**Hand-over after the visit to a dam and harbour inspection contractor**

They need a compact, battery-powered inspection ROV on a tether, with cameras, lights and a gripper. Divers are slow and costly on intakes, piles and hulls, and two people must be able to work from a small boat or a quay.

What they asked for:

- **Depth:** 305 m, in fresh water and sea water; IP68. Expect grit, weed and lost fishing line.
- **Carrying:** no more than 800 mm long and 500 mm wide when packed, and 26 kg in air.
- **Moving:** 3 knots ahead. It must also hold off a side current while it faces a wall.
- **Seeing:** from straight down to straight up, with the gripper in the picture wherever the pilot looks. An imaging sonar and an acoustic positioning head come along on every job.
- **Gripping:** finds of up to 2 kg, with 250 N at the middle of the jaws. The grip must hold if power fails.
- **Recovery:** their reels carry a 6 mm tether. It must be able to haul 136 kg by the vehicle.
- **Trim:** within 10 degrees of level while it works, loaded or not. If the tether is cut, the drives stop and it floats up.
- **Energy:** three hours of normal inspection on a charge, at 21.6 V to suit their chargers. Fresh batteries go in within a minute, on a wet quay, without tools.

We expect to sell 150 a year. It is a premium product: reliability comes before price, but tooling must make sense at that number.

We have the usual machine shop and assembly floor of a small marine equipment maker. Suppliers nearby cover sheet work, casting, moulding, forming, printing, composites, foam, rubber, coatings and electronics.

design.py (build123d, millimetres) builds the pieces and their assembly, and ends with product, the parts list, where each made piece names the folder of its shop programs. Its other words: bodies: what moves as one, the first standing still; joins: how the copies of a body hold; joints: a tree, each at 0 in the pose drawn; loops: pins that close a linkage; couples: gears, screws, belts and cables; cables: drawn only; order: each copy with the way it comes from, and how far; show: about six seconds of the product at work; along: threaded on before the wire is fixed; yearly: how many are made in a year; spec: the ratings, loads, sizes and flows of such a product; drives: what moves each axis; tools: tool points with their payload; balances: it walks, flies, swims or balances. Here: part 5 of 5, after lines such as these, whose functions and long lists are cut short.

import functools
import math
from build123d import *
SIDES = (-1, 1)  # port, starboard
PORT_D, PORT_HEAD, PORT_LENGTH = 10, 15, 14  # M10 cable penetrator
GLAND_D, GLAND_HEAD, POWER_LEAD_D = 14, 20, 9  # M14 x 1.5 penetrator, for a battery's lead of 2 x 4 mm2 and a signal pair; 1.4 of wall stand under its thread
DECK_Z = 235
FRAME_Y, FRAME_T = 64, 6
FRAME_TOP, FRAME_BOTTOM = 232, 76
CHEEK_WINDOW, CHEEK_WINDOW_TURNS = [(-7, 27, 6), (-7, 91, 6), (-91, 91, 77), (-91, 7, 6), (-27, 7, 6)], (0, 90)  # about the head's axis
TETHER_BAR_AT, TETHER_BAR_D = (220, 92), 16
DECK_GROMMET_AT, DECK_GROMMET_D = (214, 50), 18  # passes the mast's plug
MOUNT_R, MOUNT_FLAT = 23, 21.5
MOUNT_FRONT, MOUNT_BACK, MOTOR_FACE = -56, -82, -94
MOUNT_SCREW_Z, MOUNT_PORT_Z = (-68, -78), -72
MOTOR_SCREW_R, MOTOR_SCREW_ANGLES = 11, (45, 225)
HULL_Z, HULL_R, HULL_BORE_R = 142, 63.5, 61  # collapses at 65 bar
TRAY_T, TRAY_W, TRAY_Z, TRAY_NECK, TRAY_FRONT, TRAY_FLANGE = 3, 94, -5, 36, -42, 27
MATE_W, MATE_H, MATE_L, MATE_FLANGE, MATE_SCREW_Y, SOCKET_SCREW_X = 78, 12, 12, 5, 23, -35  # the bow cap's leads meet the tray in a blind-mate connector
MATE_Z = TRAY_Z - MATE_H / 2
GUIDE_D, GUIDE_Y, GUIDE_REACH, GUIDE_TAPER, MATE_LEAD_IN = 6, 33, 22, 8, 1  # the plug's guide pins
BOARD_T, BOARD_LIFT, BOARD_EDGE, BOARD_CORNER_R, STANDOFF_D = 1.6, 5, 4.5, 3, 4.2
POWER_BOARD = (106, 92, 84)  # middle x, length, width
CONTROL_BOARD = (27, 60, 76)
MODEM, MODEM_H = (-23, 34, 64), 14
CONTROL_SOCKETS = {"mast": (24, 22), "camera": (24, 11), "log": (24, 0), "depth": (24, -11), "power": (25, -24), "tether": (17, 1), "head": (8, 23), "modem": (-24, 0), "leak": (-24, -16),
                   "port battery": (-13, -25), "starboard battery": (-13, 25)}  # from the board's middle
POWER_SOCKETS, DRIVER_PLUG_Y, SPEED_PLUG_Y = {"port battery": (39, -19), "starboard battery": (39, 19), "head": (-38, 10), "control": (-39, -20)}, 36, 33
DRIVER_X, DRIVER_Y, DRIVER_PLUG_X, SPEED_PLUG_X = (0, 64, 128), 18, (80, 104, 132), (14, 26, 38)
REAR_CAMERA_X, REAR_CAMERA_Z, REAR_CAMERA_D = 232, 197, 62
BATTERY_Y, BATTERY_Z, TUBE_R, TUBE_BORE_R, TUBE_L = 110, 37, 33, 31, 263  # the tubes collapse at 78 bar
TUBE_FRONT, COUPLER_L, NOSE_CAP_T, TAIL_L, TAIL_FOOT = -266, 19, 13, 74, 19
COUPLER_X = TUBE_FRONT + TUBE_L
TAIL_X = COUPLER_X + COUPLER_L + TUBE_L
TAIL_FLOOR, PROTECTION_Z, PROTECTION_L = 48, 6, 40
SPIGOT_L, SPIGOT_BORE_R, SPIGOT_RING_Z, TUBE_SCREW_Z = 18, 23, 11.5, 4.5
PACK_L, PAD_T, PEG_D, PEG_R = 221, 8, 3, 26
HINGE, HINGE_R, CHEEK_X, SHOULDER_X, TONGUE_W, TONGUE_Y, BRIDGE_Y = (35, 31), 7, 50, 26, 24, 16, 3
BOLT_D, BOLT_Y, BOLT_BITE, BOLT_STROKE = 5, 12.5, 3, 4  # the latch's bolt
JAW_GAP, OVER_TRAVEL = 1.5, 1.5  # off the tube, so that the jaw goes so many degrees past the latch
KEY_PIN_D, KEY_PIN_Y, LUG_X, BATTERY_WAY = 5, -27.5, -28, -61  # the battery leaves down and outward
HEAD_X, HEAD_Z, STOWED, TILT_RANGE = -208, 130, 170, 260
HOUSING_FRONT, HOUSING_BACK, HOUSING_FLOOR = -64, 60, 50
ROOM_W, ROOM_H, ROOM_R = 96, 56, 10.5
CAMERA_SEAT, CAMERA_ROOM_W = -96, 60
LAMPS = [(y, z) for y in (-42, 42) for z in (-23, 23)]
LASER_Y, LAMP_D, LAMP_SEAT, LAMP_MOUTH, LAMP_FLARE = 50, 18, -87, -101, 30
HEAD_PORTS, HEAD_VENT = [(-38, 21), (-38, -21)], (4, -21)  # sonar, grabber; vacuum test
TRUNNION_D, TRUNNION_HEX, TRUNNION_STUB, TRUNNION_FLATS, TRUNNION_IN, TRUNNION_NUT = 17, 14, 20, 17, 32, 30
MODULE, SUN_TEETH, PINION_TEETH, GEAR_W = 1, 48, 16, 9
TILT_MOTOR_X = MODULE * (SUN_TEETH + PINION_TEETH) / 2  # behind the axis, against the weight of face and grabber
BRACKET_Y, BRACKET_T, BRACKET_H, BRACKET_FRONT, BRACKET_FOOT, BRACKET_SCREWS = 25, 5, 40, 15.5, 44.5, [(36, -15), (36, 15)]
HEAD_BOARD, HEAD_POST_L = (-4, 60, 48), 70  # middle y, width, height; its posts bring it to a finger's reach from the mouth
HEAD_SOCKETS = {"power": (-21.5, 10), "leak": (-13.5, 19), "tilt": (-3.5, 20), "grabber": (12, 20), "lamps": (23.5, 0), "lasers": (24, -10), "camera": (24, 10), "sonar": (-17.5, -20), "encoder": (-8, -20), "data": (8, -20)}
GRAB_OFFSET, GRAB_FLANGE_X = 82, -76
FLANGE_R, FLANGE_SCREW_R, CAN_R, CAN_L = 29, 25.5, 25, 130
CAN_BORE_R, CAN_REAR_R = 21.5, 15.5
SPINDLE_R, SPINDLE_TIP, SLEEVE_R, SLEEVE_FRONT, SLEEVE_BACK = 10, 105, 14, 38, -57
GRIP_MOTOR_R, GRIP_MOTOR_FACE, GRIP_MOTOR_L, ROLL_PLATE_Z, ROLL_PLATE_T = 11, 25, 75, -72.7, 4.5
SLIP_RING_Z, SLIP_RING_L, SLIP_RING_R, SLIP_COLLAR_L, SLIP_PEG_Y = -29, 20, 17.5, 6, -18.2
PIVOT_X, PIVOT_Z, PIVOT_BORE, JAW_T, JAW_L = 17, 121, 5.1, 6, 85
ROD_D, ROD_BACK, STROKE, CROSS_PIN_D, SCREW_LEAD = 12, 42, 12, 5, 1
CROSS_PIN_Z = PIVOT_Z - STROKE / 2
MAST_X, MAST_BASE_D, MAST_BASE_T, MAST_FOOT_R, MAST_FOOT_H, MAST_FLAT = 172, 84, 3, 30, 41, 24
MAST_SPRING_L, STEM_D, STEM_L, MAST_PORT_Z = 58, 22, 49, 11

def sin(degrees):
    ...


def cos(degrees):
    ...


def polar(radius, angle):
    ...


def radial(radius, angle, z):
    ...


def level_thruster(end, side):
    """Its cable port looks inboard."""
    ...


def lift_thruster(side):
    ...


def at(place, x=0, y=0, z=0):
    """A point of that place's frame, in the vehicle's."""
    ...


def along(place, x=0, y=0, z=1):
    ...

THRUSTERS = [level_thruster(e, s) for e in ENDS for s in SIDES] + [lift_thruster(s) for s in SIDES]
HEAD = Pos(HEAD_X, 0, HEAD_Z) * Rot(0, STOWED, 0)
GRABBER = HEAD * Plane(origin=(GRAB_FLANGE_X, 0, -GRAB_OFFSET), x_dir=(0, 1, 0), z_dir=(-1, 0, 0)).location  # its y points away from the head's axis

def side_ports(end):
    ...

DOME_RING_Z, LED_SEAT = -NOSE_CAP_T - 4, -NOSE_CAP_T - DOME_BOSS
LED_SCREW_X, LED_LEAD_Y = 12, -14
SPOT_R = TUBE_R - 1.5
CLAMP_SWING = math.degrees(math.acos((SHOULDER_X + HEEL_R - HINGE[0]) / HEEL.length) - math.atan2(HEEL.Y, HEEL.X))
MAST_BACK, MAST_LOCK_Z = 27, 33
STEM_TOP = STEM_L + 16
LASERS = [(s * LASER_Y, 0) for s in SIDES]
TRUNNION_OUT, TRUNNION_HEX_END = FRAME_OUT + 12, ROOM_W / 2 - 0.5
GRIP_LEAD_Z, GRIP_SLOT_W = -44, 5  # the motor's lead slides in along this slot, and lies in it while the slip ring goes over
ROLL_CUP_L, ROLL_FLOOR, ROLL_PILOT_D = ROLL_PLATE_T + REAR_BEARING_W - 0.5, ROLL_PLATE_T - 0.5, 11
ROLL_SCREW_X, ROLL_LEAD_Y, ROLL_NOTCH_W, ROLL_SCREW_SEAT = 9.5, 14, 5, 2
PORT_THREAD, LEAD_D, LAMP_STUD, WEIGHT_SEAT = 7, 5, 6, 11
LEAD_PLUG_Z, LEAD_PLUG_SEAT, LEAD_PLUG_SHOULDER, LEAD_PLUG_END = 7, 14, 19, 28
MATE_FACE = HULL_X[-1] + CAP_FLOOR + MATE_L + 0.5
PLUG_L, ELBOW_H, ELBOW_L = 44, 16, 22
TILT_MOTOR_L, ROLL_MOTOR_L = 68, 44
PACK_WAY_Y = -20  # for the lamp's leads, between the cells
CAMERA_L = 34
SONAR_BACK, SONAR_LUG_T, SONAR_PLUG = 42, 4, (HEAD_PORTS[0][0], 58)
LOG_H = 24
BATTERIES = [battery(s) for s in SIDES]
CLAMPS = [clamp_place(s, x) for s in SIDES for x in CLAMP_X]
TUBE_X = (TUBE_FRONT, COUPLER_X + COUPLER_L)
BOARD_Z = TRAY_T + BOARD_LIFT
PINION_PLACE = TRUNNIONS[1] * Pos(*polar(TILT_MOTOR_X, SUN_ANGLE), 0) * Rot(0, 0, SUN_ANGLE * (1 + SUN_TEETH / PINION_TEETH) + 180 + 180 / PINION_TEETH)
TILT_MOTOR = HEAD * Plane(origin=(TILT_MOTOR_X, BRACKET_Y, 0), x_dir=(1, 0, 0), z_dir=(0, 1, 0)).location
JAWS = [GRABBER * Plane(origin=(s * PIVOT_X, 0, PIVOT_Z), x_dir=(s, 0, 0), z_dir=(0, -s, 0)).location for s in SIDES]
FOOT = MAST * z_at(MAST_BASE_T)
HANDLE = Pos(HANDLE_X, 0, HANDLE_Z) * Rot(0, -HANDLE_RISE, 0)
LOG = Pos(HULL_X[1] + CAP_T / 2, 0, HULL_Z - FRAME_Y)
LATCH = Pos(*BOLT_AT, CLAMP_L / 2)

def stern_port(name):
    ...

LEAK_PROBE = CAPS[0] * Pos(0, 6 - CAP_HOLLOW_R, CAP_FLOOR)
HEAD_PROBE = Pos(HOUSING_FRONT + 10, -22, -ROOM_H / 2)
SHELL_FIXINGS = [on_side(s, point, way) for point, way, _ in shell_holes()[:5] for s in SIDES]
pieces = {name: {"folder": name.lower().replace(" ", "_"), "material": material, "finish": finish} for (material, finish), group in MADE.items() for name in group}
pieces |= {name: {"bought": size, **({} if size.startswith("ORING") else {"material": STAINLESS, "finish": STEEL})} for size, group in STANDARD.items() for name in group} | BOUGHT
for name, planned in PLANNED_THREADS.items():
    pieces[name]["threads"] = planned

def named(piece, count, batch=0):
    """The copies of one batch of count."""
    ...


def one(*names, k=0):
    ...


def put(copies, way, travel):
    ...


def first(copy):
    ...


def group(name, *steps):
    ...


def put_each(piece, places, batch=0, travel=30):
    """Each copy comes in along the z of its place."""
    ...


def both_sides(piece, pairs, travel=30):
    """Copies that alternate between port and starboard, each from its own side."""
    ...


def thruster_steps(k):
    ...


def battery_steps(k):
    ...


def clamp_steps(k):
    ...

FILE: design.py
def hang_jaw(k):
    out, side = along(CLAMPS[k], 1, 0, 0), along(CLAMPS[k])
    return [put(f"@jaw {k}", out, 40), put(named("Hinge washer", 2, k), out, 25), put(f"Hinge bolt-{k + 1}", side, 60), put(f"Hinge nut-{k + 1}", along(CLAMPS[k], z=-1), 10), put(f"Catch plate-{k + 1}", out, 10), put(named("Catch screw", 2, k), out, 25)]


def frame_panels(k):
    return named("Cheek panel", len(CHEEK_WINDOW_TURNS), k) + one("Fore panel", "Mid panel", k=k)


PROPELLERS = [f"{'Right' if k % 2 else 'Left'} propeller-{k // 2 + 1}" for k in range(6)]
THRUSTER_NAMES = ["port bow", "starboard bow", "port stern", "starboard stern", "port lift", "starboard lift"]
CLAMP_NAMES = ["port fore clamp", "port aft clamp", "starboard fore clamp", "starboard aft clamp"]
UPWARD, DOWNWARD, AHEAD, ASTERN, TO_PORT, TO_STARBOARD = (0, 0, 1), (0, 0, -1), (-1, 0, 0), (1, 0, 0), (0, -1, 0), (0, 1, 0)
SIGHT, BEHIND, CROWN, BENEATH = along(HEAD, -1, 0, 0), along(HEAD, 1, 0, 0), along(HEAD), along(HEAD, z=-1)

grabber_steps = [
    group("roll drive", first("Roll plate-1"), put(one("Roll motor", "Roll shaft"), BEHIND, 20), put(named("Roll motor screw", 2), SIGHT, 20)),
    group("lead screw", first("Lead screw-1"), put(one("Thrust bearing inner", "Thrust bearing outer"), BEHIND, 10), put(one("Thrust bearing inner", "Thrust bearing outer", k=1), SIGHT, 40)),
    group("grabber nose", first("Grabber nose-1"), put("Nose O-ring-1", BEHIND, 10), put("Roll seal-1", SIGHT, 15), put("Seal retainer-1", SIGHT, 10), put(named("Retainer screw", 6), SIGHT, 15)),
    group("spindle", first("Spindle-1"), put("@lead screw", BEHIND, 130), put(one("Grip motor", "Grip shaft"), BEHIND, 100), *put_each("Grip set screw", [GRABBER * radial(0, a, 0) for a in (0, 180)]),
          put(one("Front bearing inner", "Front bearing outer"), SIGHT, 75), put("Roll sleeve-1", SIGHT, 65), put("@grabber nose", SIGHT, 125), put(one("Slip ring stator", "Slip ring rotor"), BEHIND, 60), put("Slip ring set screw-1", TO_STARBOARD, 10),
          put("Motor shim-1", BEHIND, 15), put("Drive hub-1", BEHIND, 15), *put_each("Hub screw", [GRABBER * radial(0, a, 0) for a in (0, 180)]), put(one("Rear bearing inner", "Rear bearing outer"), BEHIND, 15)),
    group("rod", first("Push rod-1"), put("Rod O-ring-2", BEHIND, 45), put("Rod O-ring-1", BEHIND, 45)),
    group("grabber", first("Canister-1"), put("@roll drive", SIGHT, 125), put(named("Roll plate screw", 3), SIGHT, 85), put("@spindle", SIGHT, 80), put(named("Flange screw", 6), SIGHT, 70), put("Collar-1", SIGHT, 60), put("Fork-1", SIGHT, 40),
          *put_each("Lock screw", [GRABBER * radial(0, a, 0) for a in (0, 180)]), put("@rod", SIGHT, 95), put("Jaw-1", TO_PORT, 50), put("Jaw-2", TO_STARBOARD, 50), put(named("Pivot screw", 2), CROWN, 30), put(named("Pivot nut", 2), BENEATH, 15),
          put("Cross pin-1", BENEATH, 20), put("Head penetrator-3", BEHIND, 15), put("Grabber saddle-1", BEHIND, 120), put("Grabber saddle-2", BEHIND, 70), put("Canister screw-1", CROWN, 35)),
]
head_steps = [
    group("tilt motor", {"put": one("Tilt motor", "Tilt shaft")}, put("Pinion key-1", along(PINION_PLACE, 1, 0, 0), 10)),
    group("tilt drive", first("Motor bracket-1"), put("Pinion-1", SIGHT, 30), put("@tilt motor", TO_PORT, 30), put(named("Tilt motor screw", 4), TO_STARBOARD, 30), put(one("Pinion bearing inner", "Pinion bearing outer"), TO_STARBOARD, 10)),
    group("chin", first("Chin-1"), put(named("Chin float", 2), CROWN, 110)),
    group("face", first("Face plate-1"), put("Window O-ring-1", SIGHT, 15), put("Window-1", SIGHT, 15), put("Bezel-1", SIGHT, 15), put(named("Lamp", 4) + named("Laser", 2), SIGHT, 35), put("Camera-1", BEHIND, 45), put(named("Camera screw", 2), BEHIND, 45),
          put("Face O-ring-1", BEHIND, 35)),
    *(group(f"trunnion {k}", first(f"Trunnion-{k + 1}"), put(f"Trunnion sleeve-{k + 1}", (0, -s, 0), 35), put(f"Trunnion penetrator-{k + 1}", (0, s, 0), 15)) for k, s in enumerate(SIDES)),
    group("head", first("Head housing-1"), put(named("Head penetrator", 2) + ["Head vent plug-1"], BEHIND, 15), put("@tilt drive", SIGHT, 120), put(named("Bracket screw", 2), SIGHT, 120),
          *(step for k, way in enumerate((TO_PORT, TO_STARBOARD)) for step in (put(one("Head bearing inner", "Head bearing outer", k=k), way, 20), put(f"Seal shim-{k + 1}", way, 15), put(f"Head seal-{k + 1}", way, 15))),
          put(one("Encoder stator", "Encoder rotor"), SIGHT, 100), put("Sun gear-1", SIGHT, 110), put("@trunnion 0", TO_PORT, 40), put("@trunnion 1", TO_STARBOARD, 40), put("Sun set screw-1", ASTERN, 90),
          put("@grabber", BENEATH, 20), put(named("Grabber screw", 4), BENEATH, 20), put("Sonar-1", CROWN, 20), put(named("Sonar screw", 4), CROWN, 20),
          put(named("Board post", 4), SIGHT, 125), put("Head board-1", SIGHT, 50), put(named("Head board screw", 4), SIGHT, 55), put("Head leak probe-1", SIGHT, 20), put("@face", SIGHT, 20), put(named("Face screw", 4), SIGHT, 55),
          put("Head weight-1", BEHIND, 15), put(named("Weight screw", 2), BEHIND, 35),
          put(named("Hood post", 4), CROWN, 20), put(named("Chin post", 4), BENEATH, 20), put("Hood-1", CROWN, 130), put(named("Hood screw", 4), CROWN, 85), put("@chin", BENEATH, 110), put(named("Chin screw", 4), BENEATH, 85)),
]
hull_steps = [
    group("tray", first("Tray-1"), put(named("Standoff", 10), DOWNWARD, 15), put(named("Thruster driver", 6), DOWNWARD, 15), *both_sides("Gap pad", [0], 10), put("Bow socket-1", DOWNWARD, 10), put(named("Bow socket screw", 2), UPWARD, 15),
          *both_sides("Tray shoe", [0], 15), put(named("Shoe screw", 2), UPWARD, 15)),
    group("bow cap", first("Bow cap-1"), put("Hull O-ring-1", ASTERN, 25), put("Hull O-ring-2", ASTERN, 25), *both_sides("Hull connector", range(3)), put(["Leak probe-1", "Bow plug-1"], ASTERN, 45), put(named("Bow plug screw", 2), ASTERN, 50)),
    group("hull", first("Stern cap-1"), put("Hull O-ring-3", AHEAD, 25), put("Hull O-ring-4", AHEAD, 25), *both_sides("Hull connector", [3]), *both_sides("Battery penetrator", [0]),
          put(named("Hull penetrator", 3) + one("Tether connector", "Depth sensor", "Vent plug"), ASTERN, 15), put("@tray", AHEAD, 45), put(named("Tray screw", 2), AHEAD, 45),
          put(one("Power board", "Control board", "Modem"), UPWARD, 70), put(named("Board screw", 10), UPWARD, 70), put("Hull tube-1", AHEAD, 225), put("@bow cap", AHEAD, 30), put("Hull float-1", UPWARD, 40), put("Hump cap-1", UPWARD, 10), put("Keel float-1", DOWNWARD, 40), put(named("Bow float", 2), AHEAD, 30),
          put("Velocity log-1", DOWNWARD, 10), put(named("Log screw", 2), DOWNWARD, 35)),
]
mast_steps = [
    group("mast", first("Mast foot-1"), put("Spring mount-1", UPWARD, 20), put("Mast lock screw-1", TO_PORT, 25), put("Mast connector-1", ASTERN, 15), put("Mast stem-1", UPWARD, 20), put("Beacon-1", UPWARD, 25),
          put("Mast angle-1", TO_PORT, 10), put("Mast angle-2", TO_STARBOARD, 10), put(named("Angle screw", 2), TO_PORT, 20), put(named("Angle screw", 2, 1), TO_STARBOARD, 20)),
    group("handle", first("Handle-1"), put(named("Handle block", 2), DOWNWARD, 20), put(named("Wave washer", 4), UPWARD, 20), *both_sides("Handle bolt", [0], 45), put("Handle nut-1", TO_STARBOARD, 15), put("Handle nut-2", TO_PORT, 15)),
]
order = [
    *(step for k in range(6) for step in thruster_steps(k)), *(step for k in range(2) for step in battery_steps(k)), *grabber_steps, *head_steps, *hull_steps, *mast_steps,
    *(step for k in range(4) for step in clamp_steps(k)),
    group("starboard plate", first("Frame plate-2"), put(frame_panels(1), TO_STARBOARD, 10), put("Frame anode-2", TO_PORT, 10), put("Frame anode screw-2", TO_PORT, 20)), group("deck", first("Deck plate-1"), put("Deck grommet-1", UPWARD, 10)),
    first("Frame plate-1"), put(frame_panels(0), TO_PORT, 10), put("Frame anode-1", TO_STARBOARD, 10), put("Frame anode screw-1", TO_STARBOARD, 20),
    put("@hull", TO_STARBOARD, 30), put("@head", TO_STARBOARD, 40), put("Tether bar-1", TO_STARBOARD, 20), put("@starboard plate", TO_STARBOARD, 30),
    *both_sides("Frame screw", range(5)), *both_sides("Trunnion nut", [0]), *both_sides("Lead plug", range(4)), *both_sides("Locking sleeve", range(4)), *both_sides("Sea ballast", [0]), *both_sides("Sea ballast screw", range(2)),
    *(put(copies, (0, s, 0), 30) for k, s in enumerate(SIDES) for copies in (f"@saddle {2 * k}", f"@saddle {2 * k + 1}", named("Saddle screw", 4, k))), *both_sides("Shell block", range(3)), *both_sides("Block screw", range(3)),
    put("Port fore float-1", TO_PORT, 60), put("Starboard fore float-1", TO_STARBOARD, 60), *both_sides("Float washer", (0, 1), 50), *both_sides("Long fore bolt", [0], 160), *both_sides("Short bolt", [0], 160),
    put("Port aft float-1", TO_PORT, 60), put("Starboard aft float-1", TO_STARBOARD, 60), *both_sides("Float washer", (2, 3), 50), *both_sides("Long aft bolt", [0], 160), *both_sides("Short bolt", [1], 160),
    *(put(f"@thruster {k}", UPWARD, 180) for k in (4, 5)), *both_sides("Strut screw", (4, 5)),
    *(put(f"@thruster {k}", along(THRUSTERS[k], 0, -1, 0), 150) for k in range(4)), *both_sides("Strut screw", range(4)), *both_sides("Root screw", range(2), 45),
    put("Rear camera-1", ASTERN, 80), put("@deck", UPWARD, 30), put(named("Deck screw", 4) + named("Rear camera screw", 2), UPWARD, 15), put(one("Port shell", "Starboard shell"), UPWARD, 100),
    *put_each("Shell washer", SHELL_FIXINGS), *put_each("Shell screw", SHELL_FIXINGS[:6]), *put_each("Flank screw", SHELL_FIXINGS[6:]),
    put("@handle", UPWARD, 30), put(named("Handle block screw", 4), UPWARD, 30), put("Mast base-1", UPWARD, 10), put("@mast", UPWARD, 10), put(named("Mast screw", 4), UPWARD, 20),
    *(step for k in range(2) for step in (put(f"@battery {k}", along(CLAMPS[2 * k], *polar(1, BATTERY_WAY), 0), 90), *hang_jaw(2 * k), *hang_jaw(2 * k + 1))),
]

bodies = {
    "frame": ["Frame plate-1"],
    "head": one("Head housing", "Motor bracket", "Tilt motor", "Pinion bearing outer", "Head board", "Head vent plug", "Head leak probe", "Face plate", "Face O-ring", "Window", "Window O-ring", "Bezel", "Camera", "Sonar", "Hood", "Chin", "Head weight",
                "Encoder stator", "Canister", "Canister screw", "Roll plate", "Roll motor", "Slip ring stator", "Grabber nose", "Nose O-ring", "Roll seal", "Seal retainer", "Front bearing outer", "Rear bearing outer")
    + [copy for piece, n in (("Head bearing outer", 2), ("Head seal", 2), ("Bracket screw", 2), ("Tilt motor screw", 4), ("Board post", 4), ("Head board screw", 4), ("Head penetrator", 3), ("Face screw", 4), ("Lamp", 4), ("Laser", 2), ("Camera screw", 2),
                             ("Sonar screw", 4), ("Hood post", 4), ("Hood screw", 4), ("Chin post", 4), ("Chin screw", 4), ("Grabber saddle", 2), ("Roll plate screw", 3), ("Grabber screw", 4), ("Roll motor screw", 2), ("Flange screw", 6),
                             ("Retainer screw", 6), ("Seal shim", 2), ("Weight screw", 2), ("Chin float", 2)) for copy in named(piece, n)],
    "pinion": one("Pinion", "Tilt shaft", "Pinion key", "Pinion bearing inner"),
    "spindle": one("Spindle", "Roll sleeve", "Roll shaft", "Slip ring rotor", "Slip ring set screw", "Drive hub", "Motor shim", "Grip motor", "Collar", "Fork", "Front bearing inner", "Rear bearing inner")
    + [copy for piece in ("Hub screw", "Grip set screw", "Thrust bearing outer", "Lock screw", "Pivot screw", "Pivot nut") for copy in named(piece, 2)],
    "lead screw": one("Lead screw", "Grip shaft") + named("Thrust bearing inner", 2),
    "push rod": one("Push rod", "Cross pin") + named("Rod O-ring", 2),
    "port jaw": ["Jaw-1"], "starboard jaw": ["Jaw-2"],
    "handle": one("Handle") + named("Handle bolt", 2) + named("Handle nut", 2),
    **{f"{name} jaw": one("Clamp jaw", "Clamp buffer", "Bumper", "Cheek screw", "Latch case", "Hinge bolt", "Hinge nut", k=k) + named("Bumper screw", 2, k) for k, name in enumerate(CLAMP_NAMES)},
    **{f"{name} bolt": one("Latch bolt", k=k) for k, name in enumerate(CLAMP_NAMES)},
    **{f"{name} rotor": [PROPELLERS[k], *one("Thruster rotor", "Magnet carrier", "Carrier set screw", "Carrier bearing inner", "Inner magnet", "Outer magnet", "Propeller bush", "Propeller bearing outer", k=k)] for k, name in enumerate(THRUSTER_NAMES)},
}
joins = [
    *([f"{a}-{k + 1}", f"{b}-{k + 1}" if b else PROPELLERS[k], how] for k in range(6) for a, b, how in (
        ("Inner magnet", "Magnet carrier", "glue"), ("Carrier bearing inner", "Magnet carrier", "press"), ("Outer magnet", None, "glue"), ("Propeller bush", None, "glue"), ("Propeller bearing outer", None, "glue"),
        ("Axle sleeve", "Barrier cup", "glue"), ("Inner magnet", "Outer magnet", "magnet"))),
    *([copy, "Tray-1", "press"] for copy in named("Standoff", 10)), *([copy, "Tray-1", "glue"] for copy in named("Thruster driver", 6)),
    ["Bezel-1", "Face plate-1", "press"], ["Roll sleeve-1", "Spindle-1", "press"], *([f"Trunnion sleeve-{k}", f"Trunnion-{k}", "press"] for k in (1, 2)),
    *([copy, "Head housing-1", "press"] for copy in named("Head seal", 2)), ["Roll seal-1", "Grabber nose-1", "press"],
    ["Encoder stator-1", "Head housing-1", "glue"], ["Encoder rotor-1", "Trunnion-1", "glue"], ["Head leak probe-1", "Head housing-1", "glue"], ["Pinion bearing outer-1", "Motor bracket-1", "press"],
    ["Pinion-1", "Tilt shaft-1", "glue"], ["Rear bearing inner-1", "Drive hub-1", "press"], ["Leak probe-1", "Bow cap-1", "glue"], *([copy, f"Frame plate-{k + 1}", "glue"] for k in range(2) for copy in frame_panels(k)),
    *([f"{a}-{k}", b, "glue"] for k in (1, 2) for a, b in (("Chin float", "Chin-1"), ("Bow float", "Bow cap-1"), ("Gap pad", "Tray-1"), ("Pack pad", f"Cell pack-{k}"))),
    ["Hull float-1", "Hull tube-1", "glue"], ["Hump cap-1", "Hull float-1", "glue"], ["Keel float-1", "Hull tube-1", "glue"], ["Cross pin-1", "Push rod-1", "press"], ["Beacon-1", "Mast stem-1", "glue"], *([f"Pack protection-{k}", f"Tail cap-{k}", "glue"] for k in (1, 2)),
    *([f"Clamp saddle-{k}", f"Battery tube-{k}", "clamp"] for k in range(1, 5)), *([f"Clamp buffer-{k}", f"Clamp jaw-{k}", "press"] for k in range(1, 5)), *([f"Key pin-{k}", f"Clamp saddle-{2 * k}", "press"] for k in (1, 2)),
    *([f"Lead plug-{k}", f"Hull connector-{k}", "press"] for k in range(1, 9)),
]

TOOL, JAW_AXIS = along(GRABBER), along(GRABBER, 0, 1, 0)
JAW_SWING = 2 * math.degrees(math.atan(STROKE / 2 / PIVOT_X))
GRIP_TURN = 360 * STROKE / SCREW_LEAD
LOOKING_AHEAD = {"tilt": -STOWED}
joints = [
    {"name": "tilt", "type": "hinge", "on": "frame", "moves": "head", "at": at(HEAD), "axis": [0, 1, 0], "range": [-TILT_RANGE, 0]},
    {"name": "tilt pinion", "type": "hinge", "on": "head", "moves": "pinion", "at": at(TILT_MOTOR), "axis": [0, 1, 0]},
    {"name": "roll", "type": "hinge", "on": "head", "moves": "spindle", "at": at(GRABBER), "axis": TOOL, "after": LOOKING_AHEAD},
    {"name": "grip", "type": "hinge", "on": "spindle", "moves": "lead screw", "at": at(GRABBER), "axis": along(GRABBER, z=-1), "range": [0, GRIP_TURN], "after": LOOKING_AHEAD},
    {"name": "push rod", "type": "slide", "on": "spindle", "moves": "push rod", "at": at(GRABBER, z=CROSS_PIN_Z), "axis": TOOL, "range": [0, STROKE]},
    *({"name": name, "type": "hinge", "on": "spindle", "moves": name, "at": at(place), "axis": along(place, z=-1), "range": [0, JAW_SWING]} for name, place in zip(("port jaw", "starboard jaw"), JAWS)),
    {"name": "handle", "type": "hinge", "on": "frame", "moves": "handle", "at": at(HANDLE), "axis": [0, -1, 0], "range": [-5, 137], "after": LOOKING_AHEAD, "holds_by": ["Wave washer-1", "Handle-1"]},
    *(joint for k, (name, place) in enumerate(zip(CLAMP_NAMES, CLAMPS)) for joint in (
        {"name": name, "type": "hinge", "on": "frame", "moves": f"{name} jaw", "at": at(place, *HINGE), "axis": along(place), "range": [-OVER_TRAVEL, CLAMP_SWING], "after": {f"{name} latch": BOLT_STROKE}, "holds_by": [f"Latch bolt-{k + 1}", f"Catch plate-{k + 1}"]},
        {"name": f"{name} latch", "type": "slide", "on": f"{name} jaw", "moves": f"{name} bolt", "at": at(place * LATCH), "axis": along(place), "range": [0, BOLT_STROKE], "holds_by": one("Latch case", "Latch bolt", k=k)})),
    *({"name": f"{name} propeller", "type": "hinge", "on": "frame", "moves": f"{name} rotor", "at": at(t), "axis": along(t)} for name, t in zip(THRUSTER_NAMES, THRUSTERS)),
]


def lead(d, start, points, end, body="frame", place=Pos(), finish="black rubber"):
    """A cable through points of a place, which leaves the first along start and reaches the last along end. body: one name, or one for each point."""
    ways = [start, *((Vector(c) - Vector(b)).normalized() + (Vector(b) - Vector(a)).normalized() for a, b, c in zip(points, points[1:], points[2:])), end]
    names = [body] * len(points) if isinstance(body, str) else body
    return {"d": d, "finish": finish, "through": [[name, at(place, *p), along(place, *Vector(w).normalized())] for name, p, w in zip(names, points, ways)]}


SOCKET_H = {"PH": 6, "XH": 7, "ZH": 4.5, "GH": 4, "VH": 11}  # JST series; each kind of lead has its own series or pin count


def head_socket(name, series="PH"):
    """The mouth of a socket on the head board, in the head's frame."""
    x, y = HEAD_SOCKETS[name]
    return HOUSING_FLOOR - HEAD_POST_L - BOARD_T - SOCKET_H[series], HEAD_BOARD[0] + x, -y


def control_socket(name, series="PH"):
    x, y = CONTROL_SOCKETS[name]
    return CONTROL_BOARD[0] + x, y, BOARD_TOP + SOCKET_H[series]


def power_socket(name, height=12):
    x, y = POWER_SOCKETS[name]
    return POWER_BOARD[0] + x, y, BOARD_TOP + height

def side_leads(s):
    """The wet leads of one side, and their ways on inside the hull."""
    m = lambda *points: [(x, s * y, z) for x, y, z in points]
    out, inward, pack = (0, s, 0), (0, -s, 0), f"{'port' if s < 0 else 'starboard'} battery"
    gland = lambda t: [at(t, y=y, z=MOUNT_PORT_Z) for y in (MOUNT_FLAT - PORT_THREAD, MOUNT_FLAT + PORT_LENGTH - 1, MOUNT_FLAT + PORT_LENGTH)]
    port = lambda end, k, mouth=LEAD_PLUG_END: m(*((side_ports(end)[k][0], FRAME_Y + y, side_ports(end)[k][1]) for y in (mouth, mouth - 1, -PORT_THREAD)))
    bow, stern, lift = level_thruster(-1, s), level_thruster(1, s), lift_thruster(s)
    loop = [(120 - 25 * sin(a), 150 - a / 40, 108 + 25 * cos(a)) for a in range(0, 271, 45)]
    driver_z, plug_x, plug_z = HULL_Z + TRAY_Z - 10, side_ports(-1)[0][0], HULL_Z + MATE_Z
    return [
        lead(LEAD_D, along(bow, 0, 1, 0), gland(bow) + m((-233, 122, 128), (-205, 121, 120), (-170, 137, 114), (-115, 142, 120), (-68, 125, 114)) + port(-1, 0), inward, finish="#c9a92c rubber"),
        lead(LEAD_D, out, m(*((HEAD_X, TRUNNION_OUT + y, HEAD_Z) for y in (-PORT_THREAD, PORT_LENGTH - 1, PORT_LENGTH)), (-200, 117, 130), (-175, 135, 131), (-130, 136, 131), (-88, 135, 131), (-65, 118, 133)) + port(-1, 1), inward),
        lead(LEAD_D, along(lift, 0, 1, 0), gland(lift) + m((-21, 118, 134), (-36, 114, 136), (-49, 110, 146), (-54, 104, 157)) + port(-1, 2), inward),
        lead(LEAD_D, along(stern, 0, 1, 0), gland(stern) + m((190, 126, 132), (170, 126, 130), (146, 145, 131), *loop, (153, 137, 127), (178, 115, 131)) + port(1, 1), inward),
        lead(POWER_LEAD_D, ASTERN, m((COUPLER_X + COUPLER_L / 2 + ELBOW_L, BATTERY_Y, BATTERY_Z + SPOT_R + ELBOW_H), (70, 113, 94), (108, 121, 113), (146, 120, 118), (174, 102, 117)) + port(1, 0, PORT_LENGTH), inward),
        lead(MOTOR_LEAD_D, inward, port(-1, 0)[2:] + m((plug_x, 42, 113), (plug_x, 28, 111), (plug_x, 19, 114), (plug_x, 14, plug_z - MATE_H / 2)), UPWARD),
        lead(3, inward, port(-1, 1)[2:] + m((plug_x, GUIDE_Y, 138), (plug_x, 19, plug_z + 3)), inward),
        lead(MOTOR_LEAD_D, inward, port(-1, 2)[2:] + m((plug_x, 42, 161), (plug_x, 28, 157), (plug_x, 18, 149), (plug_x, 14, plug_z + MATE_H / 2)), DOWNWARD),
        lead(MOTOR_LEAD_D, DOWNWARD, m((-42, DRIVER_Y, plug_z - MATE_H / 2), (-37, DRIVER_Y, 114), (-26, DRIVER_Y, 109), (-15, DRIVER_Y, 114), (DRIVER_X[0] - 10, DRIVER_Y, driver_z)), UPWARD),
        lead(MOTOR_LEAD_D, DOWNWARD, m((-42, 8, plug_z - MATE_H / 2), (-35, 8, 112), (-10, 8, 108), (25, 10, 108), (44, 12, 114), (DRIVER_X[1] - 14, 12, driver_z)), UPWARD),
        lead(MOTOR_LEAD_D, inward, port(1, 1)[2:] + m((183, 40, 135), (176, 22, 120), (156, DRIVER_Y, 111), (144, DRIVER_Y, 116), (DRIVER_X[2] + 11, DRIVER_Y, driver_z)), UPWARD),
        *(lead(3.5, inward, m((side_ports(1)[0][0] + 2 * k, FRAME_Y - PORT_THREAD, side_ports(1)[0][1]), (182 + 2 * k, 46, 117), (175 + 2 * k, 39, 134), (174 + 2 * k, 35, 158), (168, 29 - 2 * k, 174), (154, 22 - 3 * k, 176))
               + [Vector(power_socket(pack, 15)) + (0, -3.6 * k * s, 0)], DOWNWARD, finish=finish) for k, finish in ((1, "red rubber"), (-1, "black rubber"))),
        lead(1.5, inward, m((side_ports(1)[0][0], FRAME_Y - PORT_THREAD, side_ports(1)[0][1] + 3), (182, 49, 121), (178, 45, 142), (170, 40, 168), (135, 32, 183), (40, 28, 178)) + [control_socket(pack, "ZH")], DOWNWARD, finish="white rubber"),
        *(lead(3.5, UPWARD, m((x1, DRIVER_PLUG_Y, BOARD_TOP + 12), (x1 + 3, 39, 168), (x1 + 9, 45, 171), (x1 + 15, 51, 166), (x1 + 17, 54, 153), (x1 + 15, 53.5, 133), (x1 + 6, 43, 114), *([((x0 + x1) / 2 + 8, 30, 112)] if x1 > x0 + 20 else []), (x0 + 4 * (x1 > x0 + 20), DRIVER_Y + 6, driver_z)),
               UPWARD, finish="red rubber") for x0, x1 in zip(DRIVER_X, DRIVER_PLUG_X)),
        *(lead(1.5, UPWARD, m((x1, SPEED_PLUG_Y, BOARD_TOP + 6), (x1, 43, 161), (x1, 53, 150), (x1 + way * 3, 51, 133), ((x0 + x1) / 2 - 6, 44, 129), (x0 - 12, DRIVER_Y + 11, 131)), inward, finish="white rubber")
          for x0, x1 in zip(DRIVER_X, SPEED_PLUG_X) for way in [math.copysign(1, x0 - x1)]),
    ]


def battery_leads(place):
    """The cells lie in the after tube, and the air in the fore tube lifts the head's end."""
    pack, module, middle = TUBE_X[1] + SPIGOT_L, TAIL_X + PROTECTION_Z, COUPLER_X + COUPLER_L / 2
    return [
        *(lead(d, UPWARD, [(x, y, pack + PACK_L), (x, y, module)], UPWARD, place=place, finish=finish) for d, x, y, finish in ((4, 12, 0, "red rubber"), (4, -12, 0, "black rubber"), (3, 0, 12, "white rubber"))),
        lead(8, DOWNWARD, [(0, 0, module), (0, 0, pack), (0, 0, pack - 3), (0, 7, middle + 7), (0, SPOT_R - PORT_THREAD, middle)], TO_STARBOARD, place=place),
        *(lead(1.5, DOWNWARD, [*((k, PACK_WAY_Y, z) for z in (module, pack, COUPLER_X - SPIGOT_L)), *((k, LED_LEAD_Y, TUBE_FRONT + z) for z in (SPIGOT_L, -12, LED_SEAT))], DOWNWARD, place=place) for k in (-1, 1)),
    ]


def stern_lead(name, points, end, d=LEAD_D, finish="black rubber"):
    return lead(d, ASTERN, [at(stern_port(name), z=z) for mouth in [PLUG_L if name == "tether" else PORT_LENGTH] for z in (-PORT_THREAD, mouth, mouth + 1)] + points, end, finish=finish)


def head_lead(d, start, points, end):
    return lead(d, start, points, end, "head", HEAD)


def trunnion_lead(d, side, radius, leave, points, end):
    """Comes in on the axis and winds two and a half turns round it, which take up the tilt; it leaves its coil forward, over (1) or under (-1) the head board."""
    coil = [(-915, 0.1, 28.5), (-855, 0.5, 20.5), (-810, 0.85, 16), (-765, 1.05, 13.5), *((a, 1, 3 - a / 78) for a in range(-720, 1, 60))]  # angle, share of the radius, y
    points = [*((0, side * y, 0) for y in (TRUNNION_OUT - PORT_THREAD, TRUNNION_IN, TRUNNION_IN - 1)), *((k * radius * cos(a), side * y, leave * k * radius * sin(a)) for a, k, y in coil), *points]
    return lead(d, (0, -side, 0), points, end, ["frame"] * 3 + ["head"] * (len(points) - 3), HEAD)


def face_lead(y, z, k):
    """From a lamp or laser. Its loop lets the face plate stand 100 off the housing while the plugs go in."""
    name, start = "lamps" if z else "lasers", round(math.degrees(math.atan2(z, y)))
    angles = range(start + 45, 310 + 360 * (start > 90), 45)
    loop = [(-68 + 2 * k + 14 * n / len(angles), (36 - k) * cos(a), 23 * sin(a)) for n, a in enumerate(angles)]
    return head_lead(1.5, ASTERN, [(LAMP_SEAT + LAMP_STUD, 0.97 * y, z), (-75, 0.9 * y, 0.95 * z), *loop, head_socket(name, "XH" if z else "ZH")], ASTERN)


MOTOR_LEAD_D = 4  # 3 x 1 mm2
MAST_PLUG = FOOT * radial(MAST_BACK, 0, MAST_PORT_Z)
CANISTER_END = GRAB_FLANGE_X + CAN_L
BOARD_TOP, MODEM_TOP = (HULL_Z + TRAY_Z + BOARD_Z + height for height in (BOARD_T, MODEM_H))
MATE_TOP = MATE_FACE + 4, HULL_Z + TRAY_Z  # x and z where leads rise from the bow socket
PORT_END, CAMERA_BACK = HOUSING_BACK - PORT_THREAD, CAMERA_SEAT + CAMERA_L
SLIP_LEAD_R = (SLIP_RING_R + CAN_BORE_R) / 2
# Supply rails
#   21.6 V, 40 A from each battery (6S2P lithium-ion, 194 Wh) by 2 x 4 mm2, joined on the power board through a 40 A fuse each. All peaks together draw 68 A; on one battery the control board halves the thrust.
#     Six thruster drivers (10 A peak each) take it through a 15 A fuse and 2 x 1 mm2 each, and their speed by the white leads from the control board; each has one lead to its motor.
#     The head takes 6.5 A by the port trunnion; the starboard one carries its serial line to the control board, and the Ethernet of camera and sonar to the modem.
#     The beacon, velocity log and rear camera take 0.3 A each by the stern cap, each through a 0.5 A resettable fuse on the control board and all through a slow 2 A fuse; the rear camera's Ethernet goes to the modem too.
#     Once a pack is level with the bus its switch conducts both ways, so what the motors return on braking goes back into the cells.
#   5 V, 2 A from the power board, whose converter has a 1.5 A fuse to itself: control board, modem, depth sensor, leak probe. 5 V, 1 A from the head board: camera, lasers, leak probe, tilt encoder, roll angle sensor and the grip motor's Hall counter.
#   The head board's bridges drive the tilt (0.95 A at most; its brake lifts with it), roll (0.5 A) and grip (1.8 A, by the slip ring) motors, and its switch the four lamps (2.2 A).
#   Each battery's lead has two signal cores to the control board. The serial line dims its flood LED and reports cells, temperature and faults. The enable line holds its switch shut only while the
#   pilot's controller keeps 12 V on the tether, through an optocoupler and no processor: the stop button there, or a cut tether, takes the power off all drives, and the vehicle floats up.
cables = [
    *(cable for s in SIDES for cable in side_leads(s)),
    *(cable for place in BATTERIES for cable in battery_leads(place)),
    *(lead(3, UPWARD, [(0, MOTOR_SCREW_R, MOTOR_FACE), (0, MOTOR_SCREW_R, MOUNT_PORT_Z - 9), (0, MOUNT_FLAT - PORT_THREAD, MOUNT_PORT_Z - 1.5)], (0, 1, 0.9), place=t) for t in THRUSTERS),
    stern_lead("tether", [(320, 0, 110), (375, -20, 80), (395, -45, 20), (430, -80, 3)], (1, -1, 0), 6),
    lead(3, AHEAD, [(310, 4, 110), (255, 14, 103), *((TETHER_BAR_AT[0] + x, 16, TETHER_BAR_AT[1] + z) for x, z in (polar(TETHER_BAR_D / 2 + 2, a) for a in range(90, 271, 45))), (255, 14, 92), (310, 4, 107)], ASTERN),
    stern_lead("mast", [(236, 36, 172), (236, 48, 194), (218, 50, 213), *((*DECK_GROMMET_AT, z) for z in (FRAME_TOP - 3, FRAME_TOP - 2, DECK_Z + 2, DECK_Z + 3)), (220, 51, 254), (238, 53, 261), (290, 52, 252), (322, 30, 246), (296, 4, 248), at(MAST_PLUG, z=PLUG_L)], AHEAD, finish="#4a4526 rubber"),
    stern_lead("camera", [(236, -26, 157), (262, -12, 142), (280, 0, REAR_CAMERA_Z - REAR_CAMERA_D / 2)], UPWARD),
    stern_lead("log", [(240, 32, 112), (248, 28, 86), (238, 8, 68), at(LOG, 31, 0, -LOG_H / 2)], AHEAD),
    *(lead(2, AHEAD, [at(stern_port(name), z=-PORT_THREAD), *via, (120, y / 2, 182), (64, CONTROL_SOCKETS[name][1], 176), control_socket(name, series)], DOWNWARD) for name, series, y, via in (
        ("mast", "PH", 28, [(175, 26, 172)]), ("camera", "PH", -28, [(175, -24, 172)]), ("log", "PH", 30, [(186, 28, 132), (183, 24, 152), (168, 14, 170)]), ("depth", "GH", -30, [(186, -28, 132), (183, -24, 152), (168, -14, 170)]),
        ("tether", "XH", 8, [(184, 8, 115), (175, 22, 130), (172, 21, 148), (160, 8, 168)]))),
    lead(2, AHEAD, [at(stern_port("camera"), z=-PORT_THREAD), (180, -30, 168), (120, -18, 184), (10, -12, 184), (MODEM[0], -12, MODEM_TOP)], DOWNWARD),
    lead(3, UPWARD, [(MATE_TOP[0], -8, MATE_TOP[1]), (-46, -7, 160), (-28, -4, 174), (50, 6, 173), power_socket("head")], DOWNWARD, finish="red rubber"),
    lead(2, UPWARD, [(MATE_TOP[0], 20, MATE_TOP[1]), (-46, 20, 158), (-32, 20, 169), (20, 22, 168), control_socket("head")], DOWNWARD),
    lead(2, UPWARD, [(MATE_TOP[0], 12, MATE_TOP[1]), (-47, 12, 158), (-35, 12, 171), (MODEM[0], 12, MODEM_TOP)], DOWNWARD),
    lead(1.5, ASTERN, [at(LEAK_PROBE, z=3), (side_ports(-1)[0][0], 0, 100), (side_ports(-1)[0][0], 0, HULL_Z + MATE_Z - MATE_H / 2)], UPWARD),
    lead(1.5, UPWARD, [(MATE_TOP[0], -18, MATE_TOP[1]), (-46, -18, 158), (-34, -18, 168), (-8, -17, 168), control_socket("leak", "GH")], DOWNWARD),
    lead(2, UPWARD, [power_socket("control", 7), (60, -22, 161), control_socket("power", "XH")], DOWNWARD, finish="red rubber"),
    lead(2, UPWARD, [control_socket("modem"), (-5, 0, 166), (-14, 0, MODEM_TOP)], DOWNWARD),
    lead(3, AHEAD, [(MAST_BACK - PORT_THREAD, 0, MAST_PORT_Z), (9, 0, MAST_PORT_Z), (1, 0, MAST_PORT_Z + 6), (0, 0, MAST_PORT_Z + 16), (0, 0, MAST_PORT_Z + 22), (0, 0, MAST_FOOT_H + MAST_SPRING_L + STEM_TOP)], UPWARD, place=FOOT),
    head_lead(LEAD_D, ASTERN, [*((x, *HEAD_PORTS[0]) for x in (PORT_END, HOUSING_BACK + PORT_LENGTH - 1, HOUSING_BACK + PORT_LENGTH)), (88, -38, 27), (93, -38, 39.5), (88, -38, 52), (HOUSING_BACK + PORT_LENGTH, *SONAR_PLUG), (SONAR_BACK + 20, *SONAR_PLUG)], AHEAD),
    head_lead(LEAD_D, ASTERN, [*((x, *HEAD_PORTS[1]) for x in (PORT_END, HOUSING_BACK + PORT_LENGTH - 1, HOUSING_BACK + PORT_LENGTH)), (92, -26, -27), (95, -8, -50), (85, -1, -74),
                               *((CANISTER_END + x, 0, -GRAB_OFFSET) for x in (PORT_LENGTH, PORT_LENGTH - 1, -PORT_THREAD))], AHEAD),
    trunnion_lead(3, -1, 12, -1, [(2, -5, -23), (-20, -10, -26), (-40, -13, -24), (-45, -20, -15), head_socket("power", "VH")], ASTERN),
    trunnion_lead(2, 1, 12, 1, [(3, 6, 23), (-20, 14, 26), (-34, 15, 25), (-36, 7, 21), head_socket("data", "ZH")], ASTERN),
    trunnion_lead(1.5, 1, 9, 1, [(1, 2, 21), (-20, -2, 26), (-40, -12, 22), (-46, -20, 4), (-48, -6, -12), (-50, 9, -4), (CAMERA_BACK, 6, 6)], AHEAD),
    head_lead(2, AHEAD, [(PORT_END, *HEAD_PORTS[0]), (-20, -39, 20), (-34, -36, 20), (-37, -26, 20), head_socket("sonar")], ASTERN),
    head_lead(1.5, AHEAD, [(PORT_END, *HEAD_PORTS[0]), (30, -41, 23), (-5, -41, 22), (-30, -42, 20), (-50, -36, 8), (-54, -20, -6), (-52, -8, 2), (CAMERA_BACK, -6, 6)], AHEAD),
    head_lead(3, AHEAD, [(PORT_END, *HEAD_PORTS[1]), (-25, -39, -22), (-46, -28, -23), (-52, -8, -23), (-42, 6, -21), head_socket("grabber")], ASTERN),
    head_lead(2, (-1, 0, -1), [(TILT_MOTOR_X - 11, BRACKET_Y - TILT_MOTOR_L + 2, -11), (5, -43, -19), (-22, -43, -17), (-38, -34, -17), (-40, -14, -19), head_socket("tilt")], ASTERN),
    head_lead(1.5, AHEAD, [(-13, 3.5 - ROOM_W / 2, 7), (-28, -41, 10), (-40, -28, 14), (-38, -14, 19), head_socket("encoder")], ASTERN),
    head_lead(1.5, UPWARD, [at(HEAD_PROBE, z=3), (-48, -21, -18), head_socket("leak", "GH")], ASTERN),
    head_lead(2, ASTERN, [(CAMERA_BACK, 0, -6), (-55, -4, -7), (-50, -13, -5), (-47, -18, 6), (-44, -4, 16), (-42, 14, 10), (-38, 20, -4), head_socket("camera", "ZH")], ASTERN),
    *(face_lead(y, z, k) for k, (y, z) in enumerate(LAMPS + LASERS)),
    lead(1.5, UPWARD, [(0, -1, PORT_THREAD - CAN_L), (0, -3, ROLL_PLATE_Z - ROLL_MOTOR_L)], UPWARD, "head", GRABBER),
    # The slip ring's ribbon passes the roll motor and lies one turn round the spindle, which is so plugged in before it enters the canister
    lead(1.2, UPWARD, [(0, 1.5, PORT_THREAD - CAN_L - 3), (0, 6, -119.5), (0, 11, -118.5), *((0, ROLL_LEAD_Y, z) for z in (-113, -108, ROLL_PLATE_Z - 4)), (0, 16, ROLL_PLATE_Z + 3), (0, 18, ROLL_PLATE_Z + ROLL_CUP_L),
                       *((*polar(SLIP_LEAD_R, 90 + a), -54 + a / 25) for a in range(30, 361, 30)), (*polar(SLIP_LEAD_R, 115), SLIP_RING_Z)], UPWARD, "head", GRABBER),
    lead(1.5, DOWNWARD, [(0, SLEEVE_R + 2, SLIP_RING_Z - SLIP_COLLAR_L), (0, SLEEVE_R + 2, GRIP_LEAD_Z + 5), (0, GRIP_MOTOR_R, GRIP_LEAD_Z)], (0, -1, 0), "spindle", GRABBER),
]


def spin(turns):
    return {f"{name} propeller": 360 * turns * (1 if k % 2 else -1) for k, name in enumerate(THRUSTER_NAMES)}


product = {
    "name": "Inspection ROV",
    "yearly": 150,
    "pieces": pieces,
    "bodies": bodies,
    "joins": joins,
    "joints": joints,
    "couples": [
        {"follows": "tilt pinion", "drive": "tilt", "ratio": SUN_TEETH / PINION_TEETH, "between": ["Pinion-1", "Sun gear-1"]},
        {"follows": "push rod", "drive": "grip", "ratio": SCREW_LEAD / 360, "between": ["Push rod-1", "Lead screw-1"]},
    ],
    "loops": [{"between": [name, "push rod"], "type": "slot", "at": at(GRABBER, z=CROSS_PIN_Z), "axis": JAW_AXIS, "along": along(place, PIVOT_X, STROKE / 2, 0)} for name, place in zip(("port jaw", "starboard jaw"), JAWS)],
    "drives": [
        {"joint": "tilt", "by": ["Tilt motor-1", "Tilt shaft-1"], "rated": 10, "peak": 15, "speed": 30, "brake": True},
        {"joint": "roll", "by": ["Roll motor-1", "Roll shaft-1"], "rated": 1.5, "peak": 2.2, "speed": 90},
        {"joint": "grip", "by": ["Grip motor-1", "Grip shaft-1"], "rated": 1.1, "peak": 1.3, "speed": 720},
        *({"joint": f"{name} propeller", "by": one("Thruster stator", "Thruster rotor", k=k), "rated": 0.45, "peak": 0.6, "speed": 19200} for k, name in enumerate(THRUSTER_NAMES)),
    ],
    "tools": [{"on": "Jaw-1", "at": at(GRABBER, z=PIVOT_Z + 45), "payload_kg": 2}],
    # Trim: 28.8 kg displace 28.9 litres, so it rises slowly in fresh water, and in the sea with its two sea ballast plates. The lift acts 9 to 12 over the weight, and the head's zinc balances the grabber:
    # the vehicle lies within 5 degrees of level wherever the head looks, from straight up to straight down, and 11 degrees bow up with the head stowed.
    # No thruster pitches it, so the full payload is carried with the head straight down, 15 degrees bow down, or hauled up by the tether.
    "balances": True,
    "cables": cables,
    "order": order,
    "show": [
        {"move": {"tilt": 60 - STOWED, **spin(2)}, "seconds": 1.3},
        {"light": True, "seconds": 0.2},
        {"move": {"grip": GRIP_TURN, "roll": 90, **spin(4)}, "seconds": 1.1},
        {"move": {"tilt": -STOWED, **spin(6)}, "seconds": 1},
        {"move": {"grip": GRIP_TURN / 6, **spin(7)}, "seconds": 0.9},
        {"move": {"tilt": 45 - STOWED, "roll": 360, **spin(10)}, "seconds": 1.5},
    ],
    "spec": {"size": [717, 440, None], "grams": 26000, "volts": 21.6, "run_hours": 3, "ip": 68,
             "work": [{"drive": "grip", "by": "motor", "out": "push rod", "travel": STROKE, "newtons": 1560, "rated": 1100}],
             "loads": [{"on": "Tether bar-1", "newtons": 1334, "way": [1, 0, 0], "at": [TETHER_BAR_AT[0], 16, TETHER_BAR_AT[1]]}]},
}
